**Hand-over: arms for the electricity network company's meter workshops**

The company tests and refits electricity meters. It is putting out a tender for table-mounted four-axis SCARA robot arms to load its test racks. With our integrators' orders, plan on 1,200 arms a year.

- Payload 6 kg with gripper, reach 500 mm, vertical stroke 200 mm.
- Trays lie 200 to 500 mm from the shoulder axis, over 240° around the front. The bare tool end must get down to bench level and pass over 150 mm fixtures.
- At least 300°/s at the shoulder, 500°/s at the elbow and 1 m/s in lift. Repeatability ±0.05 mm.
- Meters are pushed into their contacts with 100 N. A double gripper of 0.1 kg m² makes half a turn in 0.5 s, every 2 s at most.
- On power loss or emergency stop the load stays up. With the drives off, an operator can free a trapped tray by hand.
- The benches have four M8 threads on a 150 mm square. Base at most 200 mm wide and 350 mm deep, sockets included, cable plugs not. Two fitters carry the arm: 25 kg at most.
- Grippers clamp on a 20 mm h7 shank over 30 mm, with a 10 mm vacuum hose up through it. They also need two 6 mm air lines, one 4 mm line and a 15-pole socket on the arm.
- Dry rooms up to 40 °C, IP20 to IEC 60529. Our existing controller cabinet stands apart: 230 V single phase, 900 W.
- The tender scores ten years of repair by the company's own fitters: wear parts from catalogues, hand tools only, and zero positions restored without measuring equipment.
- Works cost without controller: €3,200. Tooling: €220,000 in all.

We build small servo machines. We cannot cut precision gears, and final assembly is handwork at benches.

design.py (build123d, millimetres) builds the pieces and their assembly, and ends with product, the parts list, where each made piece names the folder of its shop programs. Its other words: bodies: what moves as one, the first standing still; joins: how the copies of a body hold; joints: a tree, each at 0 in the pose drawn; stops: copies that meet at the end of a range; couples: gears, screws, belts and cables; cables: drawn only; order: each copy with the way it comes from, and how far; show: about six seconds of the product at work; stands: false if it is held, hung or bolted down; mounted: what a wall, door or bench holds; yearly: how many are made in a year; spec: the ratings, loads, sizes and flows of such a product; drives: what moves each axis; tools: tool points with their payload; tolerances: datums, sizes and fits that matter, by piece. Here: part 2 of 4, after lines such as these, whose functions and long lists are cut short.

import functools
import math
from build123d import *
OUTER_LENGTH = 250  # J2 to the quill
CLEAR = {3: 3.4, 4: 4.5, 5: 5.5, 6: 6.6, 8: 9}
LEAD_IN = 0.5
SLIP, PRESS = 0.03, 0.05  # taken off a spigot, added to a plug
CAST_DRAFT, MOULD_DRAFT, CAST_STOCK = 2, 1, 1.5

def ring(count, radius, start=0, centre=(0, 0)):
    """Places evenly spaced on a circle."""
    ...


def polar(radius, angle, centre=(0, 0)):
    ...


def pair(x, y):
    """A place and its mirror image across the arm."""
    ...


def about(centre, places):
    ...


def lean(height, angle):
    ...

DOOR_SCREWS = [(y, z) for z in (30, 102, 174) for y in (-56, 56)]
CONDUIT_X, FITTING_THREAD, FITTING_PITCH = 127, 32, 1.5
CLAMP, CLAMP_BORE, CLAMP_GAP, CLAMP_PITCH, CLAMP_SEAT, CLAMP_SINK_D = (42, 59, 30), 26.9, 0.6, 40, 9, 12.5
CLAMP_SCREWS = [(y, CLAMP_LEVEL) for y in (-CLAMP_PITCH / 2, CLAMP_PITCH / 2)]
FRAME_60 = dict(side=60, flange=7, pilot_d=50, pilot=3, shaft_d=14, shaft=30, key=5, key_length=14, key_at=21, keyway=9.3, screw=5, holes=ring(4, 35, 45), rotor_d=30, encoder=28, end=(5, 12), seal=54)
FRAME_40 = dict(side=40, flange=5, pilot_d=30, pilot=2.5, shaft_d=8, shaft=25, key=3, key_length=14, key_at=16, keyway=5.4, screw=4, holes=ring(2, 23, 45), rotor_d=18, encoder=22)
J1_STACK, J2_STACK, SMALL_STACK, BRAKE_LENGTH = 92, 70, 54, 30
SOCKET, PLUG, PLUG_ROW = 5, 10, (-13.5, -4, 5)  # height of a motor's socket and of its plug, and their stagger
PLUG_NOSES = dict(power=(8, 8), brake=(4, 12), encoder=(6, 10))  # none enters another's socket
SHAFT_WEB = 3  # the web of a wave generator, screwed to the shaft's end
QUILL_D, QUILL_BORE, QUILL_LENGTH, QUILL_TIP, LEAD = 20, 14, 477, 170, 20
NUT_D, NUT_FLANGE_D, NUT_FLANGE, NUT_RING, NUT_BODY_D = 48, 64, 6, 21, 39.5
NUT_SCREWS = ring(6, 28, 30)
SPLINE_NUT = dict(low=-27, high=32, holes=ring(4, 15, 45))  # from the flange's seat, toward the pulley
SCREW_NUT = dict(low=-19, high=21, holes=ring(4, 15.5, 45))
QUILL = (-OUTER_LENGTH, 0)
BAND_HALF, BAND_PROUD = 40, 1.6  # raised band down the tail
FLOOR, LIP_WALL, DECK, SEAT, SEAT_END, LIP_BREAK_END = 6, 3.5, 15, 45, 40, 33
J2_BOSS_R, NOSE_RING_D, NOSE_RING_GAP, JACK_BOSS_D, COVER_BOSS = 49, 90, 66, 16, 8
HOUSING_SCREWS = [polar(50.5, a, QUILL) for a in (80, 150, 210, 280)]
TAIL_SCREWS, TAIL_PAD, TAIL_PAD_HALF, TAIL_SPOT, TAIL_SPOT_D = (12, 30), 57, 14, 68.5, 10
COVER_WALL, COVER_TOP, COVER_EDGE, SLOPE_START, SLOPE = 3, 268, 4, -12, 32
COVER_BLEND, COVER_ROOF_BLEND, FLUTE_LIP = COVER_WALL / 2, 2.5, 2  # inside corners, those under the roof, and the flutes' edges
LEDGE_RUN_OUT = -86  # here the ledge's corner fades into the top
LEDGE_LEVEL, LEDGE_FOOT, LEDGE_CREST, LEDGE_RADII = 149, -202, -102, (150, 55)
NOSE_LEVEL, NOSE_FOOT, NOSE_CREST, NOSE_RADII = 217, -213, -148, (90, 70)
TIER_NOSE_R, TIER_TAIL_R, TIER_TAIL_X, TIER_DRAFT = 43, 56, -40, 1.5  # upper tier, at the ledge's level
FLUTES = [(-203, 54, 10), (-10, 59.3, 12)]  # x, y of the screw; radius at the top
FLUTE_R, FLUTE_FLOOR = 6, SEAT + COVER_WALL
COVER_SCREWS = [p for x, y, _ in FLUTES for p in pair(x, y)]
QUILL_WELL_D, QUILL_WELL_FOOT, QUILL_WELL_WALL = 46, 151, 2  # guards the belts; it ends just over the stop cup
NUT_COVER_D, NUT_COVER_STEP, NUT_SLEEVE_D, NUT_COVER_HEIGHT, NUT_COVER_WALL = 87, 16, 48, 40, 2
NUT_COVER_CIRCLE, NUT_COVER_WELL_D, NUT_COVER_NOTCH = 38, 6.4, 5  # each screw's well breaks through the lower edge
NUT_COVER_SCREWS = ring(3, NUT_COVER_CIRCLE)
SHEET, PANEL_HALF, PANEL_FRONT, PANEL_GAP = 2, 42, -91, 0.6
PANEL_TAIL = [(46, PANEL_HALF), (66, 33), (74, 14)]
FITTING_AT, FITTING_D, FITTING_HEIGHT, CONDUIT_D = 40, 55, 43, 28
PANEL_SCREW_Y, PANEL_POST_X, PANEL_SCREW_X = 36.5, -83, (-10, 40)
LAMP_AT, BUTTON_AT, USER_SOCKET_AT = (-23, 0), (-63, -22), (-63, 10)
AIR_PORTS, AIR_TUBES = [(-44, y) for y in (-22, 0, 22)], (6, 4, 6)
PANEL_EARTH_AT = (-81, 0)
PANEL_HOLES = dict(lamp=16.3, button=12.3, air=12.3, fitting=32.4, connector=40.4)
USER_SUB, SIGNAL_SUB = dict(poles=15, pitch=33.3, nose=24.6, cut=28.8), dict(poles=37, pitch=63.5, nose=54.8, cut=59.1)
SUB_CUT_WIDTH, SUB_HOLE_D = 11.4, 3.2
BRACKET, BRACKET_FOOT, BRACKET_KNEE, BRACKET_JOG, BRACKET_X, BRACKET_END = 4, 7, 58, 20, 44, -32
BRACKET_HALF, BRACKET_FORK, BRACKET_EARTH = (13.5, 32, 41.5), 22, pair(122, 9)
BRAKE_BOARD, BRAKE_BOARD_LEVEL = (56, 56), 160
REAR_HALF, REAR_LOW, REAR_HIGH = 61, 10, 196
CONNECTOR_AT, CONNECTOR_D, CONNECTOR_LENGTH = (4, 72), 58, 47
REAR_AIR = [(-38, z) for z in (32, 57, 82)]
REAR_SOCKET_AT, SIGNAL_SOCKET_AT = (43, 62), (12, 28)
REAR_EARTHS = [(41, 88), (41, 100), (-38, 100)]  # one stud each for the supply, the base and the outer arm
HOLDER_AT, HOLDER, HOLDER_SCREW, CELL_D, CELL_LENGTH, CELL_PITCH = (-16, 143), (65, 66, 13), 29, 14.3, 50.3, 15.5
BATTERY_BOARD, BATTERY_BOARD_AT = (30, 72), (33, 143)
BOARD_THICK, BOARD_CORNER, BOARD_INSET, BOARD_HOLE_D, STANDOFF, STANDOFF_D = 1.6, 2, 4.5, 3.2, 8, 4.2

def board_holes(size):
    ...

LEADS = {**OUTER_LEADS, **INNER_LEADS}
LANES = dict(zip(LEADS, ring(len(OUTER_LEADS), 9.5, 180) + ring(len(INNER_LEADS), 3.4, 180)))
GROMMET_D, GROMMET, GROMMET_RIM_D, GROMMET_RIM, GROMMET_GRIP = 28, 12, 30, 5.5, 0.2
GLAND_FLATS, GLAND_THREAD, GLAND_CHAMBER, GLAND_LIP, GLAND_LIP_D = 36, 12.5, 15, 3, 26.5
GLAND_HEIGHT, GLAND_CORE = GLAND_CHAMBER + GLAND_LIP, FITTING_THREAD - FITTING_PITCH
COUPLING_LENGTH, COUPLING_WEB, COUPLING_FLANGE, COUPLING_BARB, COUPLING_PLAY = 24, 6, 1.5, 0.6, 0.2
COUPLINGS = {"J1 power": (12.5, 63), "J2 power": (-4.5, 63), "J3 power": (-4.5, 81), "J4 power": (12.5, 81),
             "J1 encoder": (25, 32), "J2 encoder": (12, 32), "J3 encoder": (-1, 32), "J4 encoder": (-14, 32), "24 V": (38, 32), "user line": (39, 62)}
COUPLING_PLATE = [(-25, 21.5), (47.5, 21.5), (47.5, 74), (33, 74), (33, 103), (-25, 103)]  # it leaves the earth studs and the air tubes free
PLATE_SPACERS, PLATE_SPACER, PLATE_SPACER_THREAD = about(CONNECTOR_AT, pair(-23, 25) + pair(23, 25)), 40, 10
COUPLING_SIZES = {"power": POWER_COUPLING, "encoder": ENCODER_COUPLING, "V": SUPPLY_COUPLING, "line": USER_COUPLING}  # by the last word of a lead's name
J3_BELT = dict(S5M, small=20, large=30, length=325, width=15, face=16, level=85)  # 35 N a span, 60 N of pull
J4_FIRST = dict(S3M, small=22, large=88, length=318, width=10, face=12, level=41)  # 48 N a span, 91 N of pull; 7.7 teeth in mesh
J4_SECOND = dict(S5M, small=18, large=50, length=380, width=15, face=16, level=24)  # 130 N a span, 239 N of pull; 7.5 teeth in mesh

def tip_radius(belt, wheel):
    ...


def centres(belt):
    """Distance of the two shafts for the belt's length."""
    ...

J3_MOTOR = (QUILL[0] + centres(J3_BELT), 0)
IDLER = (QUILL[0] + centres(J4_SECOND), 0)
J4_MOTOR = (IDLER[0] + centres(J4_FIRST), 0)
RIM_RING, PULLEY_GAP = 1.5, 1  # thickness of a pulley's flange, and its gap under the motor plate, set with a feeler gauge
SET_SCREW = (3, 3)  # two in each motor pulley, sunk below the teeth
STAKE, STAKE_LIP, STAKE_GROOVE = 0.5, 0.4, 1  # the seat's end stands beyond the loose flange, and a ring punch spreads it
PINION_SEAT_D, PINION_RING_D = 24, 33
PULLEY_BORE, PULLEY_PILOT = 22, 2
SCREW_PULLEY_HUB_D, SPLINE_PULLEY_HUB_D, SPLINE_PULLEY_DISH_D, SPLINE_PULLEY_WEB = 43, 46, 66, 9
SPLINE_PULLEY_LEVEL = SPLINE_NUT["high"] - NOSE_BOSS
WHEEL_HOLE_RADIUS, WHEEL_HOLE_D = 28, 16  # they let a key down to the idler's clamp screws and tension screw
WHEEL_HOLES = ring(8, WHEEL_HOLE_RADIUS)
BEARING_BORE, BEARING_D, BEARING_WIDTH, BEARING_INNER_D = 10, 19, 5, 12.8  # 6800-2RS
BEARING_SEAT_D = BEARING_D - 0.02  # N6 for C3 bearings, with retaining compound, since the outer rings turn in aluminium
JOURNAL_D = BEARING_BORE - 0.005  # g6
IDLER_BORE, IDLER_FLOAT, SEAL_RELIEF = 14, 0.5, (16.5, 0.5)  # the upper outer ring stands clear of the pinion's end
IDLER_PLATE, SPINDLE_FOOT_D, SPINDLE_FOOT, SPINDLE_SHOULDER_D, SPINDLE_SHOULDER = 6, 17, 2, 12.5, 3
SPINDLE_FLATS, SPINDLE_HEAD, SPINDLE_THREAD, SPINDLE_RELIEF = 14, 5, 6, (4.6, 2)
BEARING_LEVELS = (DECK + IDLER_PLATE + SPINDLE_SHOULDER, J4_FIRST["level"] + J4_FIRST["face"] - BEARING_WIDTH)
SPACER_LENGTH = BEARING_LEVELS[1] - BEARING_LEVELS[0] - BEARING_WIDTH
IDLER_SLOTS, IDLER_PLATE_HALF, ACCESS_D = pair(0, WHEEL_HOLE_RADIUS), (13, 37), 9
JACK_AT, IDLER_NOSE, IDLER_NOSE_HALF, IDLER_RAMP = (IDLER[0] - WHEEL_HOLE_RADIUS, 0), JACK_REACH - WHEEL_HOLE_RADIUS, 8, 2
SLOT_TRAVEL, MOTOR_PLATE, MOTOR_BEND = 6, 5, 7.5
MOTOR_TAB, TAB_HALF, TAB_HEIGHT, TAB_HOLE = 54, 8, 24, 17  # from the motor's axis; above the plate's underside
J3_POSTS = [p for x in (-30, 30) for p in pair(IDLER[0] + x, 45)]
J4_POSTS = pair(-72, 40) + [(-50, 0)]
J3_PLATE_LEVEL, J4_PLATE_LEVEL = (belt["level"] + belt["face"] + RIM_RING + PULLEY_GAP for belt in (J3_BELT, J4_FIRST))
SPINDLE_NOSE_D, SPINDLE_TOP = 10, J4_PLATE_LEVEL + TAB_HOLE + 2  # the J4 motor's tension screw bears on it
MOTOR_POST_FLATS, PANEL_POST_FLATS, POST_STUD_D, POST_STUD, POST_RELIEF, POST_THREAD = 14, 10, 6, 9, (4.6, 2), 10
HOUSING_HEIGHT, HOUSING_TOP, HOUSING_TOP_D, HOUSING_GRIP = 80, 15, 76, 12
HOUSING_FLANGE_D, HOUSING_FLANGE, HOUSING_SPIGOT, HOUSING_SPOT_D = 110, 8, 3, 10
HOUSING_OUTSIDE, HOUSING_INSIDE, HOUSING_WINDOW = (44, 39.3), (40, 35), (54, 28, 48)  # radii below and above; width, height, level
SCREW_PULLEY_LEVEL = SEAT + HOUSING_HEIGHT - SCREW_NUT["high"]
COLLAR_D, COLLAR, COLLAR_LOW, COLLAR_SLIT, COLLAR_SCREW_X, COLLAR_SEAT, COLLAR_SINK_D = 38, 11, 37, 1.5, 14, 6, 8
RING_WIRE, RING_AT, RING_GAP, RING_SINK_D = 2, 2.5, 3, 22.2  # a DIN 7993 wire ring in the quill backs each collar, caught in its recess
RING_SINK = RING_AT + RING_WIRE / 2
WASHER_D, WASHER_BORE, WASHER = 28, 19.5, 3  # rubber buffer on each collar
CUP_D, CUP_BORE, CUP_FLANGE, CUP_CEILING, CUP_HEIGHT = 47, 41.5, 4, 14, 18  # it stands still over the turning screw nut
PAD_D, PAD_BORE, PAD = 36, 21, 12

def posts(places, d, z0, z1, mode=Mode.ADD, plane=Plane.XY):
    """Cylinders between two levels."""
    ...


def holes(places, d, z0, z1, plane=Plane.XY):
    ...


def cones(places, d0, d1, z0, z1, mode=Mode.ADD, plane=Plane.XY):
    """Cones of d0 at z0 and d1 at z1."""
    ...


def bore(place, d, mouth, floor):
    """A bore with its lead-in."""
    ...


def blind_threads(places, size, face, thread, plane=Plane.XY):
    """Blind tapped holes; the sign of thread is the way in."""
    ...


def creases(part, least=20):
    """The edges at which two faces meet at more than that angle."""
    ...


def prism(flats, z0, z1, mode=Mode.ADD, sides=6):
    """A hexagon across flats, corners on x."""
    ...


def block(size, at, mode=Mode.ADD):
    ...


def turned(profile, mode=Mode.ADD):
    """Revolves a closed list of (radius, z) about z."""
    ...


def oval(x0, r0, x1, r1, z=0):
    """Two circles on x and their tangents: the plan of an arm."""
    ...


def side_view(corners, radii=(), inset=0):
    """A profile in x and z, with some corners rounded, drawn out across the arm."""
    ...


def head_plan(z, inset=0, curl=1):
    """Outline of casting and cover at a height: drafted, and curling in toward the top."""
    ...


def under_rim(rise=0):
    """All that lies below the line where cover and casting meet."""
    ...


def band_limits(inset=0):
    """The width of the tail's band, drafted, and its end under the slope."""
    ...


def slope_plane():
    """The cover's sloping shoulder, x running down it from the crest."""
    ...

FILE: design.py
def nut_housing_casting():
    """A bell on a flange, parted on the flange's underside; stock on the faces that are turned."""
    s, ceiling, rim = CAST_STOCK, HOUSING_HEIGHT - HOUSING_TOP, HOUSING_FLANGE_D / 2
    with BuildPart() as p:
        with BuildSketch(Plane.XZ) as half:
            Polygon((HOUSING_INSIDE[0] + 0.1, -HOUSING_SPIGOT - s), (NOSE_RING_D / 2 + s, -HOUSING_SPIGOT - s), (NOSE_RING_D / 2 + s + 0.3, -s), (rim + s, -s), (rim + s - 0.4, HOUSING_FLANGE + s), (HOUSING_OUTSIDE[0], HOUSING_FLANGE + s),
                    (HOUSING_OUTSIDE[1], HOUSING_HEIGHT + s), (0, HOUSING_HEIGHT + s), (0, ceiling), (HOUSING_INSIDE[1], ceiling), align=None)
            for corner, radius in (((HOUSING_OUTSIDE[0], HOUSING_FLANGE), 1.5), ((HOUSING_INSIDE[1], ceiling), 3), ((NOSE_RING_D / 2 + s, -s), 1.5)):
                fillet(half.vertices().sort_by_distance((*corner, 0))[0], radius)
        revolve(axis=Axis.Z)
    return p.part


def make_nut_housing():
    spigot, rim, top, c = (NOSE_RING_D - SLIP) / 2, HOUSING_FLANGE_D / 2, HOUSING_TOP_D / 2, LEAD_IN
    width, height, level = HOUSING_WINDOW
    neck, screws = HOUSING_HEIGHT - HOUSING_GRIP, about((OUTER_LENGTH, 0), HOUSING_SCREWS)
    with BuildPart() as p:
        add(nut_housing_casting())
        turned([(0, -HOUSING_SPIGOT), (spigot - c, -HOUSING_SPIGOT), (spigot, c - HOUSING_SPIGOT), (spigot, 0), (rim, 0), (rim, neck), (top, neck), (top, HOUSING_HEIGHT - c), (top - c, HOUSING_HEIGHT), (0, HOUSING_HEIGHT)], Mode.INTERSECT)
        bore((0, 0), NUT_D, HOUSING_HEIGHT, 0)
        holes(NUT_SCREWS, 4, HOUSING_HEIGHT - HOUSING_TOP - 1, HOUSING_HEIGHT)
        holes(screws, CLEAR[5], 0, HOUSING_FLANGE)
        holes(screws, HOUSING_SPOT_D, HOUSING_FLANGE, HOUSING_HEIGHT)
        with BuildSketch(Plane.YZ), Locations((0, level)):
            RectangleRounded(width, height, 7)
        extrude(amount=rim, mode=Mode.SUBTRACT)
    return p.part


# ================================================================ covers
def cover_loft(inset):
    with BuildPart() as p:
        loft([head_plan(z, inset) for z in range(0, 281, 40)])
    return p.part


def top_edges(part):
    """The edges between a tier's walls and its top."""
    walls = [f for f in part.faces() if abs(f.normal_at().Z) < 0.45]
    return [e for e in part.edges() if e.bounding_box().min.Z > SEAT and sum(any(e.is_same(w) for w in f.edges()) for f in walls) == 1]


@functools.cache
def cover_solid(inset):
    """The main cover as one solid; with an inset, the room inside it."""
    roof_edge, flute_edge = (COVER_ROOF_BLEND, COVER_BLEND) if inset else (COVER_EDGE, FLUTE_LIP)
    foot, crest, knee = (LEDGE_FOOT, LEDGE_LEVEL), (LEDGE_CREST, COVER_TOP), (SLOPE_START, COVER_TOP)
    with BuildPart() as lower:
        add(cover_loft(inset))
        add(side_view([(-340, -40), (100, -40), (100, COVER_TOP - lean(100 - SLOPE_START, SLOPE)), knee, crest, foot, (-340, LEDGE_LEVEL)], [*zip((foot, crest), LEDGE_RADII), (knee, 2 * SHEET + COVER_EDGE)], inset), mode=Mode.INTERSECT)
        fillet(top_edges(lower.part), roof_edge)
    foot, crest, low = (NOSE_FOOT, NOSE_LEVEL), (NOSE_CREST, COVER_TOP), LEDGE_LEVEL - 20
    with BuildPart() as upper:
        loft([oval(-OUTER_LENGTH, TIER_NOSE_R - less, TIER_TAIL_X, TIER_TAIL_R - less, z) for z in (low, COVER_TOP + 5) for less in [inset + lean(z - LEDGE_LEVEL, TIER_DRAFT)]], ruled=True)
        add(side_view([(-340, 0), (100, 0), (100, COVER_TOP - 60), (-55, COVER_TOP), crest, foot, (-340, NOSE_LEVEL)], [*zip((foot, crest), NOSE_RADII), ((-55, COVER_TOP), 30)], inset), mode=Mode.INTERSECT)
        fillet([e for e in top_edges(upper.part) if e.center().Z > LEDGE_LEVEL], roof_edge)
        split(bisect_by=Plane.YZ.offset(-30), keep=Keep.BOTTOM)
    front, rear = ((lower.part + upper.part).split(Plane.YZ.offset(LEDGE_RUN_OUT), keep) for keep in (Keep.BOTTOM, Keep.TOP))
    with BuildPart() as p:
        add(front)
        fillet(creases(p.part).filter_by(lambda e: e.center().X < LEDGE_RUN_OUT - 1 and e.center().Z > SEAT), COVER_BLEND + inset)
        add(rear)
        for x, y, top_r in FLUTES:
            for side in (-1, 1):
                add(flute(x, side * y, top_r, inset), mode=Mode.SUBTRACT)
        fillet(creases(p.part).filter_by_position(Axis.Z, 0, LEDGE_LEVEL), flute_edge)
        add(cover_loft(inset - BAND_PROUD) & band_limits(inset))
        fillet(creases(p.part).filter_by(lambda e: e.center().X > 0 and e.center().Z > SEAT), COVER_BLEND)
    return p.part


def flute(x, y, top_r, inset):
    """The tapering channel that leads a driver down to a cover screw."""
    top = COVER_TOP + 5 if x > LEDGE_CREST else LEDGE_LEVEL + 40
    with BuildPart() as p:
        for z, r, out in ((FLUTE_FLOOR - inset, FLUTE_R, 0), (top, top_r, top_r - FLUTE_R - lean(top - FLUTE_FLOOR, 1.1 * MOULD_DRAFT))):
            with BuildSketch(Plane.XY.offset(z)), Locations((x, y + math.copysign(15 + out, y))):
                SlotCenterToCenter(30, 2 * (r + inset), rotation=90)
        loft(ruled=True)
        fillet(p.edges().group_by(Axis.Z)[0], COVER_BLEND)
    return p.part


def panel_window():
    """The opening for the user panel, drafted for the cavity's steel."""
    low, along = COVER_TOP - 60, math.cos(math.radians(SLOPE))
    half = [(PANEL_FRONT, PANEL_HALF), *[(x * along, y) for x, y in PANEL_TAIL]]
    with BuildPart() as p:
        with BuildSketch(Plane.XY.offset(low)) as s:
            Polygon(*[(SLOPE_START + x, -y) for x, y in half], *[(SLOPE_START + x, y) for x, y in half[::-1]], align=None)
            fillet(s.vertices(), 5)
            offset(amount=PANEL_GAP - lean(COVER_TOP - low, MOULD_DRAFT) / 4)
        extrude(amount=70, taper=-MOULD_DRAFT)
    return p.part


def quill_well(wall, foot):
    """The well that the upper collar sinks into; with a wall, its outside."""
    top = NOSE_LEVEL + 12
    with BuildPart() as p:
        cones([QUILL], *[QUILL_WELL_D + 2 * wall + 2 * lean(z - QUILL_WELL_FOOT, MOULD_DRAFT + 0.1) for z in (foot, top)], foot, top)
    return p.part


def cover_openings():
    """Window, quill well and screw holes of the main cover."""
    with BuildPart() as p:
        add(panel_window())
        add(quill_well(0, QUILL_WELL_FOOT - 2))
        cones(COVER_SCREWS, CLEAR[4], CLEAR[4] + 0.2, SEAT - 1, FLUTE_FLOOR + 1)
    return p.part


def cover_room():
    with BuildPart() as p:
        add(cover_solid(COVER_WALL))
        add(quill_well(QUILL_WELL_WALL, QUILL_WELL_FOOT), mode=Mode.SUBTRACT)
        fillet(creases(p.part).filter_by(lambda e: e.center().X < NOSE_FOOT and e.center().Z > QUILL_WELL_FOOT + 1), QUILL_WELL_WALL / 2)
    return p.part


def make_main_cover():
    with BuildPart() as p:
        add(cover_solid(0))
        add(cover_room(), mode=Mode.SUBTRACT)
        add(under_rim(), mode=Mode.SUBTRACT)
        add(cover_openings(), mode=Mode.SUBTRACT)
    return p.part


def nut_cover_solid(inset):
    """The nut cover as one solid, hanging from z = 0; with an inset, its room."""
    big, small, step, end = NUT_COVER_D / 2 - inset, NUT_SLEEVE_D / 2 - inset, inset - NUT_COVER_STEP, -NUT_COVER_HEIGHT
    with BuildPart() as p:
        with BuildSketch(Plane.XZ) as half:
            Polygon((0, 0), (0, end), (small, end), (small + lean(step - end, MOULD_DRAFT), step), (big - lean(-step, MOULD_DRAFT), step), (big, 0), align=None)
            fillet(half.vertices().sort_by_distance((big, step, 0))[0], 3 - inset)
            fillet(half.vertices().sort_by_distance((small, step, 0))[0], 1 + inset)
            if not inset:
                fillet(half.vertices().sort_by_distance((small, end, 0))[0], 1)
        revolve(axis=Axis.Z)
        well = NUT_COVER_WELL_D + 1.6 * inset
        cones(NUT_COVER_SCREWS, well, well + lean(NUT_COVER_STEP, 2 * MOULD_DRAFT), inset - NUT_COVER_WALL, -NUT_COVER_STEP - 1, Mode.SUBTRACT)
        with BuildSketch(Plane.XY.offset(step + NUT_COVER_NOTCH)), PolarLocations(NUT_COVER_CIRCLE, len(NUT_COVER_SCREWS)):
            Rectangle(10, well, align=(Align.MIN, Align.CENTER))
        extrude(amount=-NUT_COVER_NOTCH - 1, taper=-MOULD_DRAFT, mode=Mode.SUBTRACT)
        if not inset:
            holes(NUT_COVER_SCREWS, CLEAR[3], 0, -NUT_COVER_WALL)
    return p.part


def make_nut_cover():
    with BuildPart() as p:
        add(nut_cover_solid(0))
        add(nut_cover_solid(NUT_COVER_WALL), mode=Mode.SUBTRACT)
    return p.part


# ================================================================ sheet metal
BEND_K = 0.38


def unfold(path, t, radius=None):
    """For a strip whose underside follows path (x, z): its bends as (flat x, angle, allowance, inner radius), and the flat x of each leg's start."""
    legs, radius = [Vector(b) - Vector(a) for a, b in zip(path, path[1:])], radius or t
    bends, starts = [], [path[0][0]]
    for a, b in zip(legs, legs[1:]):
        angle = math.degrees(math.atan2(a.cross(b).Z, a.dot(b)))
        allowance, setback = math.radians(abs(angle)) * (radius + BEND_K * t), lean(radius + t if angle > 0 else radius, abs(angle) / 2)
        bends.append((starts[-1] + a.length - setback + allowance / 2, angle, allowance, radius))
        starts.append(starts[-1] + a.length - 2 * setback + allowance)
    return bends, starts


def folded(flat, t, bends):
    """A flat, bent along lines across x; what lies before the first stays in place."""
    strip = lambda a, b: (flat & Face.make_rect(b - a, 500, Plane(((a + b) / 2, 0, 0)))).faces()
    place, start, solids = Location(), -500, []
    for x, angle, allowance, radius in bends:
        begin = x - allowance / 2
        axis = Axis((begin, 0, radius + t if angle > 0 else -radius), (0, -math.copysign(1, angle), 0))
        solids += [place * Solid.extrude(f, (0, 0, t)) for f in strip(start, begin)]
        for box in (f.bounding_box() for f in strip(begin, begin + allowance)):
            section = Face(Wire.make_polygon([(begin, box.min.Y, 0), (begin, box.max.Y, 0), (begin, box.max.Y, t), (begin, box.min.Y, t)]))
            solids.append(place * Solid.revolve(section, abs(angle), axis))
        place = place * Pos(axis.position) * Rot(0, -angle, 0) * Pos(-axis.position) * Pos(-allowance, 0, 0)
        start = begin + allowance
    return solids + [place * Solid.extrude(f, (0, 0, t)) for f in strip(start, 500)]


def outline(half):
    """A polygon from its half above the x axis, listed toward +x."""
    Polygon(*[(x, -y) for x, y in half], *half[::-1], align=None)


def cut_circles(places, d):
    with Locations(*places):
        Circle(d / 2, mode=Mode.SUBTRACT)


def cut_slots(places, width=CLEAR[5]):
    with Locations(*places):
        SlotCenterToCenter(SLOT_TRAVEL, width, mode=Mode.SUBTRACT)


def sub_screws(sub):
    return pair(0, sub["pitch"] / 2)


def cut_d_sub(sub, at, turn=0):
    with Locations(Location(at, turn)):
        RectangleRounded(SUB_CUT_WIDTH, sub["cut"], 2.5, mode=Mode.SUBTRACT)
        SlotCenterToCenter(sub["pitch"], SUB_HOLE_D, rotation=90, mode=Mode.SUBTRACT)


REAR_STANDOFFS = about(BATTERY_BOARD_AT, board_holes(BATTERY_BOARD))
HOLDER_SCREWS = about(HOLDER_AT, pair(0, HOLDER_SCREW))


def rear_panel_flat():
    with BuildSketch() as s:
        with Locations((0, (REAR_LOW + REAR_HIGH) / 2)):
            RectangleRounded(2 * REAR_HALF, REAR_HIGH - REAR_LOW, 4)
        cut_circles(DOOR_SCREWS, CLEAR[4])
        cut_circles([CONNECTOR_AT], PANEL_HOLES["connector"])
        cut_circles(REAR_AIR, PANEL_HOLES["air"])
        cut_d_sub(USER_SUB, REAR_SOCKET_AT)
        cut_d_sub(SIGNAL_SUB, SIGNAL_SOCKET_AT, 90)
        cut_circles(REAR_STANDOFFS, STANDOFF_D)
        cut_circles(HOLDER_SCREWS, CLEAR[3])
        cut_circles(REAR_EARTHS + PLATE_SPACERS, 4)
    return s.sketch


def make_rear_panel():
    with BuildPart() as p:
        extrude(rear_panel_flat(), SHEET)
    return p.part


def coupling_plate_flat():
    with BuildSketch() as s:
        Polygon(*COUPLING_PLATE, align=None)
        fillet(s.vertices(), 3)
        cut_circles(PLATE_SPACERS, CLEAR[4])
        for name, at in COUPLINGS.items():
            width, height = COUPLING_SIZES[name.split()[1]]
            with Locations(at):
                Rectangle(width + COUPLING_PLAY, height + COUPLING_PLAY, mode=Mode.SUBTRACT)
    return s.sketch


def make_coupling_plate():
    with BuildPart() as p:
        extrude(coupling_plate_flat(), SHEET)
    return p.part


PANEL_CREST = -lean(SHEET, SLOPE / 2)  # the corner of the panel's underside
PANEL_BENDS, (_, PANEL_SLOPE_X) = unfold([(PANEL_FRONT, 0), (PANEL_CREST, 0), polar(50, -SLOPE, (PANEL_CREST, 0))], SHEET)


def user_panel_flat():
    down = lambda s: PANEL_SLOPE_X + s + PANEL_CREST
    with BuildSketch() as s:
        outline([(PANEL_FRONT, PANEL_HALF), *[(down(x), y) for x, y in PANEL_TAIL]])
        fillet(s.vertices(), 5)
        cut_circles(pair(PANEL_POST_X, PANEL_SCREW_Y) + pair(PANEL_SCREW_X[0], PANEL_SCREW_Y) + pair(down(PANEL_SCREW_X[1]), PANEL_SCREW_Y), CLEAR[4] + 0.3)
        cut_circles([(down(FITTING_AT), 0)], PANEL_HOLES["fitting"])
        cut_circles([LAMP_AT], PANEL_HOLES["lamp"])
        cut_circles([BUTTON_AT], PANEL_HOLES["button"])
        cut_circles(AIR_PORTS, PANEL_HOLES["air"])
        cut_d_sub(USER_SUB, USER_SOCKET_AT)
        cut_circles([PANEL_EARTH_AT], 4)
    return s.sketch


def make_user_panel():
    with BuildPart() as p:
        add(folded(user_panel_flat(), SHEET, PANEL_BENDS))
    return p.part


# The harness bracket stands on the tail pad: its x runs up, its z forward.
BRACKET_PLANE = Plane((TAIL_PAD, 0, 0), x_dir=(0, 0, 1), z_dir=(-1, 0, 0))
BRACKET_TOP, BRACKET_SET = COVER_TOP - SHEET, TAIL_PAD - BRACKET_X
BRACKET_PATH = [(BRACKET_FOOT, 0), (BRACKET_KNEE, 0), (BRACKET_KNEE + BRACKET_SET / lean(1, BRACKET_JOG), BRACKET_SET), (BRACKET_TOP - lean(BRACKET_X - SLOPE_START - PANEL_CREST, SLOPE), BRACKET_SET),
                (BRACKET_TOP, TAIL_PAD - SLOPE_START - PANEL_CREST), (BRACKET_TOP, TAIL_PAD - BRACKET_END)]
BRACKET_BENDS, BRACKET_STARTS = unfold(BRACKET_PATH, BRACKET)
BRACKET_STANDOFFS = about((BRAKE_BOARD_LEVEL, 0), board_holes(BRAKE_BOARD))


def harness_bracket_flat():
    up = lambda z: BRACKET_STARTS[2] + z - BRACKET_PATH[2][0]
    foot, leg, fork = BRACKET_HALF
    end = BRACKET_STARTS[4] + BRACKET_PATH[5][1] - BRACKET_PATH[4][1]
    with BuildSketch() as s:
        outline([(BRACKET_FOOT, foot), (up(100), foot), (up(125), leg), (BRACKET_STARTS[3] + 8, leg), (BRACKET_STARTS[3] + 22, fork), (end, fork)])
        with Locations((up(BRACKET_PATH[3][0] - 25), 0)):
            Rectangle(200, 2 * BRACKET_FORK, align=(Align.MIN, Align.CENTER), mode=Mode.SUBTRACT)
        fillet(s.vertices(), 3)
        cut_circles([(up(x), y) for x, y in BRACKET_STANDOFFS], STANDOFF_D)
    return s.sketch


def bracket_taps():
    """The bracket's M4 holes, drilled after bending: place on its underside, and the way in."""
    top, slope = Plane((SLOPE_START, 0, COVER_TOP)), slope_plane()
    under = [(plane.from_local_coords((x, y, -SHEET)), -plane.z_dir) for plane, at in zip((top, slope), PANEL_SCREW_X) for x, y in pair(at, PANEL_SCREW_Y)]
    local = BRACKET_PLANE.to_local_coords
    return [(Vector(z, 0, 0), Vector(0, 0, 1)) for z in TAIL_SCREWS] + [(Vector(*at, BRACKET_SET), Vector(0, 0, 1)) for at in BRACKET_EARTH] + [(local(at), local(at + way) - local(at)) for at, way in under]


def make_harness_bracket():
    with BuildPart() as p:
        add(folded(harness_bracket_flat(), BRACKET, BRACKET_BENDS))
        for at, way in bracket_taps():
            holes([(0, 0)], 4, -1, BRACKET + 1, Plane(at, z_dir=way))
    return p.part


MOTOR_TAPS = ring(4, math.hypot(*FRAME_40["holes"][0]), 45)  # a motor takes either diagonal
MOTOR_BENDS, (_, MOTOR_TAB_X) = unfold([(0, 0), (MOTOR_TAB, 0), (MOTOR_TAB, 1)], MOTOR_PLATE, MOTOR_BEND)


def j3_plate_flat():
    """Its tab points to the quill; three holes let a key down to the idler's clamp screws and tension screw."""
    slots = [(J3_MOTOR[0] - x, y) for x, y in J3_POSTS]
    (rear, _), (front, side) = min(slots), max(slots)
    with BuildSketch() as s:
        outline([(rear - 11, side + 8), (front + 11, side + 8), (front + 11, TAB_HALF), (MOTOR_TAB_X + TAB_HEIGHT, TAB_HALF)])
        fillet(s.vertices(), 2)
        cut_circles([(J3_MOTOR[0] - x, y) for x, y in [*about(IDLER, IDLER_SLOTS), JACK_AT]], ACCESS_D)
        cut_circles([(0, 0)], FRAME_40["pilot_d"] + 0.3)
        cut_slots(slots)
    return s.sketch


def j4_plate_flat():
    """Its tab points to the idler's spindle."""
    slots = [(J4_MOTOR[0] - x, y) for x, y in J4_POSTS]
    (middle, side), (rear, _) = slots[1:]
    with BuildSketch() as s:
        outline([(rear - 11, 11), (middle - 11, side + 8), (middle + 10, side + 8), (middle + 14, 24), (24, 24), (32, TAB_HALF), (MOTOR_TAB_X + TAB_HEIGHT, TAB_HALF)])
        fillet(s.vertices(), 3)
        cut_circles([(0, 0)], FRAME_40["pilot_d"] + 0.3)
        cut_slots(slots)
    return s.sketch


def motor_plate(flat):
    with BuildPart() as p:
        add(folded(flat, MOTOR_PLATE, MOTOR_BENDS))
        holes(MOTOR_TAPS, 4, 0, MOTOR_PLATE)
        holes([(0, TAB_HOLE)], 4, MOTOR_TAB - MOTOR_PLATE, MOTOR_TAB, Plane.YZ)
    return p.part


def make_j3_motor_plate():
    return motor_plate(j3_plate_flat())


def make_j4_motor_plate():
    return motor_plate(j4_plate_flat())


def idler_plate_flat():
    """A slotted bar with a nose toward the quill."""
    long, wide = IDLER_PLATE_HALF
    with BuildSketch() as s:
        outline([(IDLER_NOSE, IDLER_NOSE_HALF), (-long, IDLER_NOSE_HALF), (-long, wide), (long, wide)])
        fillet(s.vertices(), 3)
        cut_slots(IDLER_SLOTS)
    return s.sketch


def make_idler_plate():
    with BuildPart() as p:
        extrude(idler_plate_flat(), IDLER_PLATE)
        with BuildSketch(Plane.XZ):
            Polygon((IDLER_NOSE, IDLER_PLATE - IDLER_RAMP), (IDLER_NOSE + IDLER_RAMP, IDLER_PLATE), (IDLER_NOSE, IDLER_PLATE), align=None)
        extrude(amount=IDLER_NOSE_HALF, both=True, mode=Mode.SUBTRACT)
        holes([(0, 0)], SPINDLE_THREAD, 0, IDLER_PLATE)
    return p.part


# ================================================================ pulleys
@functools.cache
def toothed_section(teeth, tip, cord, groove, depth, corner):
    """A pulley's rim in the STS form: each groove lies between two arcs struck from the cord's line; tips and roots are rounded."""
    with BuildSketch() as gap:
        with Locations((tip + cord, -groove / 2)):
            Circle(groove)
        with Locations((tip + cord, groove / 2)):
            Circle(groove, mode=Mode.INTERSECT)
        Circle(tip - depth, mode=Mode.SUBTRACT)
    with BuildSketch() as s:
        Circle(tip)
        with PolarLocations(0, teeth):
            add(gap.sketch, mode=Mode.SUBTRACT)
        fillet(s.vertices().filter_by(lambda v: abs(v.Y) > 0.1), corner)
    return s.sketch


def rim_section(belt, wheel):
    return toothed_section(belt[wheel], tip_radius(belt, wheel), *(belt[size] for size in ("cord", "groove", "depth", "corner")))


def toothed_rim(belt, wheel, z0, z1):
    extrude(Pos(0, 0, z0) * rim_section(belt, wheel), z1 - z0)


def set_screw_tips(belt):
    """In a motor pulley, one on the key and one on the shaft a quarter turn further; z points outward."""
    key_top = key_place(FRAME_40).position.X + FRAME_40["key"]
    return [Rot(0, 0, turn) * Pos(r, 0, belt["face"] / 2) * Rot(0, 90, 0) for turn, r in ((0, key_top), (90, FRAME_40["shaft_d"] / 2))]


def motor_pulley(belt, ring_d):
    """A catalogue pulley without a hub, with two flanges; bore and DIN 6885 keyway run right through. z = 0 is the lower edge of its teeth."""
    frame, top = FRAME_40, belt["face"] + RIM_RING
    with BuildPart() as p:
        toothed_rim(belt, "small", 0, belt["face"])
        posts([(0, 0)], ring_d, -RIM_RING, 0)
        posts([(0, 0)], ring_d, belt["face"], top)
        bore((0, 0), frame["shaft_d"], top, -RIM_RING)
        block((frame["keyway"], frame["key"], top + RIM_RING), (frame["keyway"] / 2, 0, belt["face"] / 2), Mode.SUBTRACT)
        for tip in set_screw_tips(belt):
            holes([(0, 0)], SET_SCREW[0], -0.5, ring_d / 2, Plane(tip))
    return p.part

def plain_ring(outer_d, inner_d, height, lead_in=0):
    with BuildPart() as p:
        posts([(0, 0)], outer_d, 0, height)
        holes([(0, 0)], inner_d, 0, height)
        if lead_in:
            cones([(0, 0)], inner_d + 2 * lead_in, inner_d, height, height - lead_in, Mode.SUBTRACT)
    return p.part


SCREW_PULLEY_TEETH = (SCREW_PULLEY_LEVEL - J3_BELT["level"] - J3_BELT["face"], SCREW_PULLEY_LEVEL - J3_BELT["level"])
SPLINE_PULLEY_TEETH = (J4_SECOND["level"] - SPLINE_PULLEY_LEVEL, J4_SECOND["level"] + J4_SECOND["face"] - SPLINE_PULLEY_LEVEL)


def nut_pulley(belt, nut, hub_d, teeth, dish=None):
    """z = 0 lies on the nut's end."""
    low, high = teeth
    with BuildPart() as p:
        toothed_rim(belt, "large", low, high)
        posts([(0, 0)], hub_d, -PULLEY_PILOT, low)
        bore((0, 0), NUT_BODY_D, -PULLEY_PILOT, 0)
        holes([(0, 0)], PULLEY_BORE, 0, high)
        holes(nut["holes"], CLEAR[4], 0, high)
        if dish:
            holes([(0, 0)], dish[0], dish[1], high)
    return p.part


def make_screw_nut_pulley():
    return nut_pulley(J3_BELT, SCREW_NUT, SCREW_PULLEY_HUB_D, SCREW_PULLEY_TEETH)


def make_spline_nut_pulley():
    return nut_pulley(J4_SECOND, SPLINE_NUT, SPLINE_PULLEY_HUB_D, SPLINE_PULLEY_TEETH, (SPLINE_PULLEY_DISH_D, SPLINE_PULLEY_WEB))


PINION_LEVEL, WHEEL_LEVEL = J4_SECOND["level"] - RIM_RING, J4_SECOND["level"] + J4_SECOND["face"]
PINION_TOP, PINION_END, PINION_SHOULDER = WHEEL_LEVEL - PINION_LEVEL, BEARING_LEVELS[1] - IDLER_FLOAT - PINION_LEVEL, BEARING_LEVELS[0] + BEARING_WIDTH - PINION_LEVEL
WHEEL_FOOT, WHEEL_TOP = J4_FIRST["level"] - WHEEL_LEVEL, J4_FIRST["level"] + J4_FIRST["face"] - WHEEL_LEVEL


def seat_profile(staked=False):
    """The seat of the pinion's flange, as turned or as staked; z = 0 is the flange's outer face."""
    seat, c = (PINION_SEAT_D - SLIP) / 2, 0.3
    if not staked:
        return [(seat - c, -STAKE), (seat, c - STAKE), (seat, RIM_RING)]
    groove = [(seat - c - STAKE_GROOVE, -STAKE), (seat - c - STAKE_GROOVE / 2, 0), (seat - c, -STAKE)]
    return [*groove, (seat + STAKE_LIP, -STAKE), (seat + STAKE_LIP, 0), (seat, 0), (seat, RIM_RING)]


def spigot_profile():
    """Pressed into the wheel, with a knurled band; the press alone holds 30 N m, against 3.8 at peak."""
    r = (BEARING_SEAT_D + PRESS) / 2
    return [(r - 0.3, PINION_END), (r, PINION_END - 1), (r, PINION_TOP)]


def idler_pinion(staked=True):
    relief_d, relief = SEAL_RELIEF
    with BuildPart() as p:
        toothed_rim(J4_SECOND, "small", RIM_RING, PINION_TOP)
        turned([(0, -STAKE), *seat_profile(staked), (0, RIM_RING)])
        turned([(0, PINION_END), *spigot_profile(), (0, PINION_TOP)])
        holes([(0, 0)], IDLER_BORE, 0, PINION_END)
        holes([(0, 0)], relief_d, PINION_SHOULDER, PINION_SHOULDER + relief)
        bore((0, 0), BEARING_SEAT_D, -STAKE, PINION_SHOULDER)
    return p.part


def make_idler_pinion():
    return idler_pinion()


def make_pinion_flange():
    return plain_ring(PINION_RING_D, PINION_SEAT_D, RIM_RING, 0.3)


def make_idler_wheel():
    """One bore takes the pinion's spigot and the upper bearing; its hub is the pinion's second flange."""
    with BuildPart() as p:
        toothed_rim(J4_FIRST, "large", WHEEL_FOOT, WHEEL_TOP)
        posts([(0, 0)], PINION_RING_D, 0, WHEEL_FOOT)
        holes(WHEEL_HOLES, WHEEL_HOLE_D, WHEEL_FOOT, WHEEL_TOP)
        bore((0, 0), BEARING_SEAT_D, WHEEL_TOP, WHEEL_FOOT)
        bore((0, 0), BEARING_SEAT_D, 0, WHEEL_FOOT)
    return p.part


SPINDLE_GRIP = SPINDLE_SHOULDER + SPACER_LENGTH + 2 * BEARING_WIDTH
SPINDLE_END = SPINDLE_TOP - DECK - IDLER_PLATE


def spindle_profile():
    """From the thread's tip to the head; z = 0 lies on the idler plate."""
    thread, journal, collar, (relief_d, relief) = SPINDLE_THREAD / 2, JOURNAL_D / 2, SPINDLE_SHOULDER_D / 2, SPINDLE_RELIEF
    return [(thread - 0.6, -IDLER_PLATE - 0.6), (thread, -IDLER_PLATE), (thread, 0), (relief_d / 2, 0), (relief_d / 2, relief), (journal - 0.3, relief), (journal, relief + 0.3), (journal, SPINDLE_GRIP), (collar, SPINDLE_GRIP), (collar, SPINDLE_GRIP + 1)]


def make_idler_spindle():
    """A shoulder bolt: it clamps foot, inner rings and spacer to the idler plate."""
    profile = spindle_profile()
    with BuildPart() as p:
        turned([(0, profile[0][1]), *profile, (0, profile[-1][1])])
        prism(SPINDLE_FLATS, SPINDLE_GRIP + 1, SPINDLE_GRIP + 1 + SPINDLE_HEAD)
        posts([(0, 0)], SPINDLE_NOSE_D, SPINDLE_GRIP + 1, SPINDLE_END)
    return p.part


def idler_foot_profile():
    return [(SPINDLE_SHOULDER_D / 2, SPINDLE_SHOULDER), (SPINDLE_SHOULDER_D / 2, SPINDLE_FOOT), (SPINDLE_FOOT_D / 2, SPINDLE_FOOT), (SPINDLE_FOOT_D / 2, 0)]


def make_idler_foot():
    with BuildPart() as p:
        turned([(0, SPINDLE_SHOULDER), *idler_foot_profile(), (0, 0)])
        holes([(0, 0)], BEARING_BORE + 0.2, 0, SPINDLE_SHOULDER)
    return p.part


def make_idler_spacer():
    return plain_ring(SPINDLE_SHOULDER_D, BEARING_BORE + 0.2, SPACER_LENGTH)


# ================================================================ posts and stops
POST_LENGTHS = dict(j3=J3_PLATE_LEVEL - DECK, j4=J4_PLATE_LEVEL - DECK, panel=COVER_TOP - SHEET - DECK)


def stud_profile():
    r = POST_STUD_D / 2
    return [(r - 0.6, -POST_STUD), (r, 0.6 - POST_STUD)]


def post(flats, length, screw):
    relief_d, relief = POST_RELIEF
    with BuildPart() as p:
        prism(flats, 0, length)
        turned([(0, -POST_STUD), *stud_profile(), (POST_STUD_D / 2, -relief), (relief_d / 2, -relief), (relief_d / 2, 0), (0, 0)])
        blind_threads([(0, 0)], screw, length, -POST_THREAD)
    return p.part


def make_j3_post():
    return post(MOTOR_POST_FLATS, POST_LENGTHS["j3"], 5)


def make_j4_post():
    return post(MOTOR_POST_FLATS, POST_LENGTHS["j4"], 5)


def make_panel_post():
    return post(PANEL_POST_FLATS, POST_LENGTHS["panel"], 4)


def make_stop_collar():
    r, c, screw = COLLAR_D / 2, LEAD_IN, [(COLLAR_SCREW_X, COLLAR / 2)]
    with BuildPart() as p:
        turned([(0, 0), (r - c, 0), (r, c), (r, COLLAR - c), (r - c, COLLAR), (0, COLLAR)])
        bore((0, 0), QUILL_D, COLLAR, 0)
        holes([(0, 0)], RING_SINK_D, 0, RING_SINK)
        block((r, COLLAR_SLIT, COLLAR), (r / 2 + 1, 0, COLLAR / 2), Mode.SUBTRACT)
        holes(screw, COLLAR_SINK_D, COLLAR_SEAT, r, Plane.XZ)
        holes(screw, CLEAR[4], 0, r, Plane.XZ)
        holes(screw, 4, -r, 0, Plane.XZ)
    return p.part


def make_quill_buffer():
    return plain_ring(WASHER_D, WASHER_BORE, WASHER)


def cup_profile():
    r, c = CUP_D / 2, LEAD_IN
    return [(r - c, CUP_HEIGHT), (r, CUP_HEIGHT - c), (r, CUP_FLANGE), (NUT_FLANGE_D / 2, CUP_FLANGE), (NUT_FLANGE_D / 2, 0)]


def make_stop_cup():
    """Screwed down with the screw nut's flange, so that the upper collar lands on nothing that turns."""
    with BuildPart() as p:
        turned([(0, CUP_HEIGHT), *cup_profile(), (0, 0)])
        holes([(0, 0)], CUP_BORE, 0, CUP_CEILING)
        holes([(0, 0)], PAD_BORE, 0, CUP_HEIGHT)
        holes(NUT_SCREWS, CLEAR[4], 0, CUP_FLANGE)
    return p.part


def make_stop_pad():
    return plain_ring(PAD_D, PAD_BORE, PAD)


def make_harness_grommet():
    """Each lead has a closed hole, and is threaded through before its contacts are crimped. z = 0 lies on the fitting's tail or the clamp, which takes the pull."""
    plug, rim = GROMMET_D / 2, GROMMET_RIM_D / 2
    with BuildPart() as p:
        turned([(0, -GROMMET_RIM), (rim, -GROMMET_RIM), (rim, 0), (plug, 0), (plug, GROMMET - 2), (plug - 0.6, GROMMET), (0, GROMMET)])
        for name, lane in LANES.items():
            holes([lane], LEADS[name] - GROMMET_GRIP, -GROMMET_RIM, GROMMET)
    return p.part


def make_gland_nut():
    """z = 0 is the face that bears on the panel; the lip's edge is broken for the leads."""
    with BuildPart() as p:
        prism(GLAND_FLATS, -GLAND_HEIGHT, 0)
        holes([(0, 0)], FITTING_THREAD, 0, -GLAND_THREAD)  # M32 x 1.5
        holes([(0, 0)], GLAND_CORE, 0, -GLAND_CHAMBER)
        bore((0, 0), GLAND_LIP_D, -GLAND_HEIGHT, 0)
    return p.part


# ================================================================ boards
def bare_board(size):
    with BuildPart() as p:
        with BuildSketch():
            RectangleRounded(*size, BOARD_CORNER)
            cut_circles(board_holes(size), BOARD_HOLE_D)
        extrude(amount=BOARD_THICK)
    return p.part


def make_battery_board():
    return bare_board(BATTERY_BOARD)


def make_brake_board():
    return bare_board(BRAKE_BOARD)


# ================================================================ bought: motors
def motor_outline(frame, notched=True):
    with BuildSketch() as s:
        RectangleRounded(frame["side"], frame["side"], frame["side"] / 15)
        if notched:
            cut_circles(ring(4, math.hypot(*frame["holes"][0]) + 2, 45), 2 * frame["screw"] + 4)
    return s.sketch


def plug_nose(kind, at, mode):
    """The keyed nose of a plug, or its pocket; at lies on the socket's mouth."""
    y, z = (size / 2 + (PRESS / 4 if mode == Mode.ADD else 0) for size in PLUG_NOSES[kind])
    with BuildSketch(Plane.YZ.offset(at[0]), mode=Mode.PRIVATE) as s, Locations(at[1:]):
        Polygon((-y, -z), (y, -z), (y, z - 2), (y - 2, z), (-y, z), align=None)
    extrude(s.sketch, -4, mode=mode)


def socket(kind, at):
    block((SOCKET + 4, 12, 14), (at[0] - SOCKET / 2 - 2, *at[1:]))
    plug_nose(kind, at, Mode.SUBTRACT)


def sockets(frame, stack, brake=0):
    """Mouths of a motor's sockets."""
    x = frame["side"] / 2 + SOCKET
    return {kind: (x, y, z) for kind, y, z in zip(PLUG_NOSES, PLUG_ROW, (7 - stack, -stack - brake / 2, -stack - brake - frame["encoder"] / 2))}


def motor_case(frame, stack):
    with BuildPart() as p:
        extrude(motor_outline(frame, False), -frame["flange"])
        extrude(motor_outline(frame), -stack)
        posts([(0, 0)], frame["pilot_d"] - SLIP, 0, frame["pilot"])
        holes(frame["holes"], CLEAR[frame["screw"]], 0, -frame["flange"])
        holes([(0, 0)], frame["shaft_d"] + 0.06, frame["pilot"], -stack)
        holes([(0, 0)], frame["rotor_d"] + 1, -14, 12 - stack)
        socket("power", sockets(frame, stack)["power"])
    return p.part


def motor_rotor(frame, stack, brake=0):
    with BuildPart() as p:
        posts([(0, 0)], frame["shaft_d"], -stack - brake - 8, frame["shaft"])
        chamfer(p.edges().group_by(Axis.Z)[-1], LEAD_IN)
        posts([(0, 0)], frame["rotor_d"], -16, 14 - stack)
        posts([(0, 0)], frame["shaft_d"] + 4, -14.05, 12.05 - stack)
        with Locations(key_place(frame)):
            add(parallel_key(frame), mode=Mode.SUBTRACT)
        if "end" in frame:
            holes([(0, 0)], frame["end"][0], frame["shaft"], frame["shaft"] - frame["end"][1])
    return p.part


def key_place(frame):
    return Pos(frame["keyway"] - 0.1 - frame["key"], 0, frame["key_at"])


def parallel_key(frame):
    with BuildPart() as p:
        with BuildSketch(Plane.YZ):
            SlotOverall(frame["key_length"], frame["key"], rotation=90)
        extrude(amount=frame["key"])
    return p.part


def motor_brake(frame, stack):
    with BuildPart() as p:
        extrude(Pos(0, 0, -stack) * motor_outline(frame), -BRAKE_LENGTH)
        holes([(0, 0)], frame["shaft_d"] + 0.4, -stack, -stack - BRAKE_LENGTH)
        socket("brake", sockets(frame, stack, BRAKE_LENGTH)["brake"])
    return p.part


def motor_encoder(frame, stack, brake=0):
    with BuildPart() as p:
        extrude(Pos(0, 0, -stack - brake) * motor_outline(frame), -frame["encoder"])
        holes([(0, 0)], frame["shaft_d"] + 0.4, -stack - brake, -stack - brake - 9)
        socket("encoder", sockets(frame, stack, brake)["encoder"])
    return p.part


def lead_plug(kind):
    width, height = PLUG_NOSES[kind]
    with BuildPart() as p:
        block((PLUG, width + 3, height + 2), (PLUG / 2, 0, 0))
        chamfer(p.edges().filter_by(Axis.Z).group_by(Axis.X)[-1], 2)
        plug_nose(kind, (0, 0, 0), Mode.ADD)
    return p.part


def coupling(size, lead_d):
    """A socket on +x, which takes the plate between its flange and two barbs, and its plug; they are drawn mated, with a lead in each end."""
    (width, height), half = size, COUPLING_LENGTH / 2
    back, side = half / 2, width / 2
    with BuildPart() as p:
        block((half, width, height), (back, 0, 0))
        block((COUPLING_FLANGE, width + 2, height + 2), (back + COUPLING_FLANGE / 2, 0, 0))
        with BuildSketch():
            outline([(0, side), (back - SHEET, side + COUPLING_BARB)])
        extrude(amount=height / 4, both=True)
        block((half, width - 1.6, height - 1.6), (-back, 0, 0))
        block((back, 3, 2), (-back / 2, 0, height / 2 - 1))
        for way in (-1, 1):
            holes([(0, 0)], lead_d, way * COUPLING_WEB / 2, way * half, Plane.YZ)
    return p.part


def make_plate_spacer():
    with BuildPart() as p:
        prism(7, 0, PLATE_SPACER)
        holes([(0, 0)], 4, 0, PLATE_SPACER_THREAD)
        holes([(0, 0)], 4, PLATE_SPACER, PLATE_SPACER - PLATE_SPACER_THREAD)
    return p.part


def make_harness_clamp():
    """One half, on +x of the bundle's axis; z = 0 is its lower face."""
    (across, wide, high), screws = CLAMP, [(y, CLAMP[2] / 2) for y, _ in CLAMP_SCREWS]
    with BuildPart() as p:
        block(((across - CLAMP_GAP) / 2, wide, high), ((across + CLAMP_GAP) / 4, 0, high / 2))
        holes([(0, 0)], CLAMP_BORE, 0, high)
        holes(screws, CLEAR[6], 0, across / 2, Plane.YZ)
        holes(screws, CLAMP_SINK_D, CLAMP_SEAT, across / 2, Plane.YZ)
    return p.part


# ================================================================ bought: gears, quill, belts
def roller_race(gear, gap):
    """The crossed roller bearing's vee, upward."""
    r, z = gear["hub_d"] / 2, gear["ring"] / 2 + 2
    return [(r + gap, z - 3.5 - gap), (r + 3.5 + 2 * gap, z), (r + gap, z + 3.5 + gap)]


def flexspline(gear):
    """The hat-shaped flexspline with the bearing's outer ring."""
    cup, hub, rim, top = gear["flex_d"] / 2, gear["hub_d"] / 2, (gear["d"] - SLIP) / 2, gear["height"] - 2
    with BuildPart() as p:
        turned([(cup - 0.6, 1), (hub - 1, 1), (hub - 1, 0), (rim - LEAD_IN, 0), (rim, LEAD_IN), (rim, gear["ring"]), (hub + 0.04, gear["ring"]), *roller_race(gear, 0.04)[::-1], (hub + 0.04, 1.8), (cup, 1.8), (cup, top), (cup - 0.6, top)])
        holes(gear["fixed"], CLEAR[gear["screw"]], 0, gear["ring"])
    return p.part


def circular_spline(gear):
    """The circular spline with the bearing's inner ring."""
    cup, hub, top = gear["flex_d"] / 2, (gear["hub_d"] - SLIP) / 2, gear["height"]
    with BuildPart() as p:
        turned([(cup + 2.5, 3), (hub, 3), *roller_race(gear, -SLIP / 2), (hub, top - LEAD_IN), (hub - LEAD_IN, top), (cup + 0.1, top), (cup + 0.1, top - 13), (cup + 2.5, top - 13)])
        holes(gear["output"], gear["screw"], top, top - gear["thread"])
    return p.part


def wave_generator(gear, shaft_end):
    """Cam and thin bearing on a keyed hub, with a web that meets the shaft's end."""
    cam, frame, top = gear["flex_d"] / 2 - 0.7, FRAME_60, gear["height"] - 4
    with BuildPart() as p:
        posts([(0, 0)], 26, shaft_end - 17, shaft_end + SHAFT_WEB)
        posts([(0, 0)], 2 * cam, top - 9, top)
        holes([(0, 0)], 16, shaft_end + SHAFT_WEB, top)
        holes([(0, 0)], CLEAR[5], shaft_end, top)
        bore((0, 0), frame["shaft_d"], shaft_end - 17, shaft_end)
        block((frame["keyway"], frame["key"], 17), (frame["keyway"] / 2, 0, shaft_end - 8.5), Mode.SUBTRACT)
    return p.part


BALL_TRACKS, TRACK_D = ring(3, QUILL_D / 2 + 0.6, 0), 3


def make_quill():
    """The spline's tracks run out through both ends, so that its nut slides on and off. The ball screw's helical groove is left out."""
    with BuildPart() as p:
        posts([(0, 0)], QUILL_D, 0, QUILL_LENGTH)  # tool end 20 h7
        chamfer(p.edges().filter_by(GeomType.CIRCLE), LEAD_IN)
        holes([(0, 0)], QUILL_BORE, 0, QUILL_LENGTH)
        holes(BALL_TRACKS, TRACK_D, 0, QUILL_LENGTH)
        block((2, QUILL_D, 16), (QUILL_D / 2, 0, 8), Mode.SUBTRACT)
        with Locations((0, 0, COLLAR_LOW + RING_AT), (0, 0, QUILL_LENGTH - RING_AT)):
            Torus(QUILL_D / 2, RING_WIRE / 2 + 0.02, mode=Mode.SUBTRACT)
    return p.part


def make_collar_ring():
    with BuildPart() as p:
        Torus(QUILL_D / 2, RING_WIRE / 2)
        block((QUILL_D, RING_GAP, 2 * RING_WIRE), (QUILL_D / 2, 0, 0), Mode.SUBTRACT)
    return p.part


def ball_rows(gap):
    r = NUT_BODY_D / 2 + gap
    return [q for z in (-1, 10) for q in ((r, z - 2 - gap), (r + 2 + gap, z), (r, z + 2 + gap))]


def make_nut_bearing():
    """The flanged outer ring of either nut's support bearing."""
    inner, seat, top = NUT_BODY_D / 2 + 0.03, (NUT_D - SLIP) / 2, NUT_RING - NUT_FLANGE
    with BuildPart() as p:
        turned([(inner, -NUT_FLANGE), (NUT_FLANGE_D / 2, -NUT_FLANGE), (NUT_FLANGE_D / 2, 0), (seat, 0), (seat, top - LEAD_IN), (seat - LEAD_IN, top), (inner, top), *ball_rows(0.03)[::-1]])
        holes(NUT_SCREWS, CLEAR[4], -NUT_FLANGE, 0)
    return p.part


def rotary_nut(nut):
    r, inner = (NUT_BODY_D - SLIP) / 2, QUILL_D / 2 + 0.03
    with BuildPart() as p:
        turned([(inner, nut["low"]), (r, nut["low"]), *ball_rows(-SLIP / 2), (r, nut["high"]), (inner, nut["high"])])
        holes(nut["holes"], 4, nut["high"], nut["high"] - 9)
        if nut is SPLINE_NUT:
            posts(BALL_TRACKS, TRACK_D - 0.06, nut["low"] + 4, nut["high"] - 10)
    return p.part


def toothed_belt(belt):
    """The belt's back, from the large pulley's axis along +x; its teeth lie in the grooves."""
    with BuildPart() as p:
        for more, mode in ((belt["back"], Mode.ADD), (0, Mode.SUBTRACT)):
            extrude(oval(0, tip_radius(belt, "large") + more, centres(belt), tip_radius(belt, "small") + more), belt["width"], dir=(0, 0, 1), mode=mode)
    return p.part


# ================================================================ bought: fittings; z = 0 on the panel's outer face
FITTING_SOCKET, FITTING_BORE, FITTING_TAIL, CONNECTOR_THREAD = 15, 27, 12, 40
FITTING_FOOT, FITTING_SEAM, HEAD_SEAM_ANGLE = 3, 0.6, -45  # the sleeve closes on the conduit in two halves
AIR_OUT, AIR_IN, AIR_GRIP, LAMP_IN, BUTTON_IN, SOCKET_IN = 7, 17, 11, 20, 20, 14


def make_conduit_fitting():
    """Its swivelling sleeve and its threaded body are drawn as one."""
    r, bore_r, thread, mouth, top = FITTING_D / 2, FITTING_BORE / 2, FITTING_THREAD / 2, CONDUIT_D / 2 + 0.3, FITTING_HEIGHT
    with BuildPart() as p:
        turned([(bore_r, 1.5 - FITTING_TAIL), (bore_r + LEAD_IN, -FITTING_TAIL), (thread, -FITTING_TAIL), (thread, 0), (r + 2.5, 0), (r + 2.5, FITTING_FOOT), (r, FITTING_FOOT), (r, top - 9), (r - 2, top - 4), (r - 6, top),
                (mouth, top), (mouth, FITTING_SOCKET), (bore_r, FITTING_SOCKET)])
        with BuildSketch(Plane.XZ):
            with Locations((0, FITTING_FOOT)):
                Rectangle(2 * FITTING_D, top, align=(Align.CENTER, Align.MIN))
                Rectangle(FITTING_D - 2 * FITTING_SEAM, FITTING_SOCKET, align=(Align.CENTER, Align.MIN), mode=Mode.SUBTRACT)
        extrude(amount=FITTING_SEAM / 2, both=True, mode=Mode.SUBTRACT)
    return p.part


def make_power_connector():
    """The robot is the load, so it has the pins, and the controller's cable the finger-safe sockets. The five earth pins in the middle mate first."""
    r, thread, top, face = CONNECTOR_D / 2, CONNECTOR_THREAD / 2, CONNECTOR_LENGTH, CONNECTOR_LENGTH - 18
    with BuildPart() as p:
        turned([(0, -FITTING_TAIL), (thread, -FITTING_TAIL), (thread, 0), (r, 0), (r, top), (0, top)])
        fillet(p.edges().group_by(Axis.Z)[-1], 9)
        holes([(0, 0)], 34, face, top)
        posts(ring(12, 13.5), 2, face, face + 10)
        posts(ring(5, 6.5), 2, face, face + 12)
        block((3, 3, top - face), (0, 16.5, (top + face) / 2))
    return p.part


def air_fitting(tube):
    with BuildPart() as p:
        turned([(0, -AIR_IN), (5, -AIR_IN), (5, 3 - AIR_IN), (6, 3 - AIR_IN), (6, AIR_OUT - 3), (4.5, AIR_OUT - 3), (4.5, AIR_OUT - 1.5), (6, AIR_OUT - 1.5), (6, AIR_OUT), (0, AIR_OUT)])
        prism(14, 0, 3)
        holes([(0, 0)], tube - 1.5, -AIR_IN, AIR_OUT)
        holes([(0, 0)], tube, AIR_OUT, AIR_OUT - AIR_GRIP)
        holes([(0, 0)], tube, -AIR_IN, AIR_GRIP - AIR_IN)
    return p.part


def make_status_lamp():
    with BuildPart() as p:
        with BuildSketch(Plane.XZ):
            with BuildLine():
                Polyline((0, 15), (0, -LAMP_IN), (8, -LAMP_IN), (8, 0), (12, 0), (12, 3))
                RadiusArc((12, 3), (0, 15), -12)
            make_face()
        revolve(axis=Axis.Z)
    return p.part


def make_brake_button():
    with BuildPart() as p:
        turned([(0, -BUTTON_IN), (6, -BUTTON_IN), (6, 0), (7.5, 0), (7.5, 3), (7, 3), (7, 5), (6, 5.5), (0, 5.5)])
    return p.part


def d_sub(sub):
    half, rows = sub["nose"] / 2, ((-1.4, sub["poles"] // 2 + 1), (1.4, sub["poles"] // 2))
    with BuildPart() as p:
        with BuildSketch(Plane.XY.offset(-SHEET)):
            RectangleRounded(12.5, sub["pitch"] + 5.9, 1)
        extrude(amount=-5)
        with BuildSketch(Plane.XY.offset(-SOCKET_IN)) as s:
            Polygon((-4, -half), (4, 1.3 - half), (4, half - 1.3), (-4, half), align=None)
            fillet(s.vertices(), 2.4)
        extrude(amount=SOCKET_IN + 4)
        holes([(x, 2.75 * (k - (count - 1) / 2)) for x, count in rows for k in range(count)], 1.1, 0, 4)
        holes(sub_screws(sub), 3, -SHEET, -SHEET - 5)
    return p.part


def make_jack_post():
    """Holds a D-sub socket and takes the 4-40 UNC screw of its plug."""
    with BuildPart() as p:
        turned([*shank(3, 6), (0, 0)])
        prism(5, 0, 4.2)
        holes([(0, 0)], 2.85, 0.7, 4.2)
    return p.part


CELLS, CELL_BAY = [((k - 1.5) * CELL_PITCH, CELL_D / 2 + 1.5) for k in range(4)], 14.6  # IEC 60086 AA
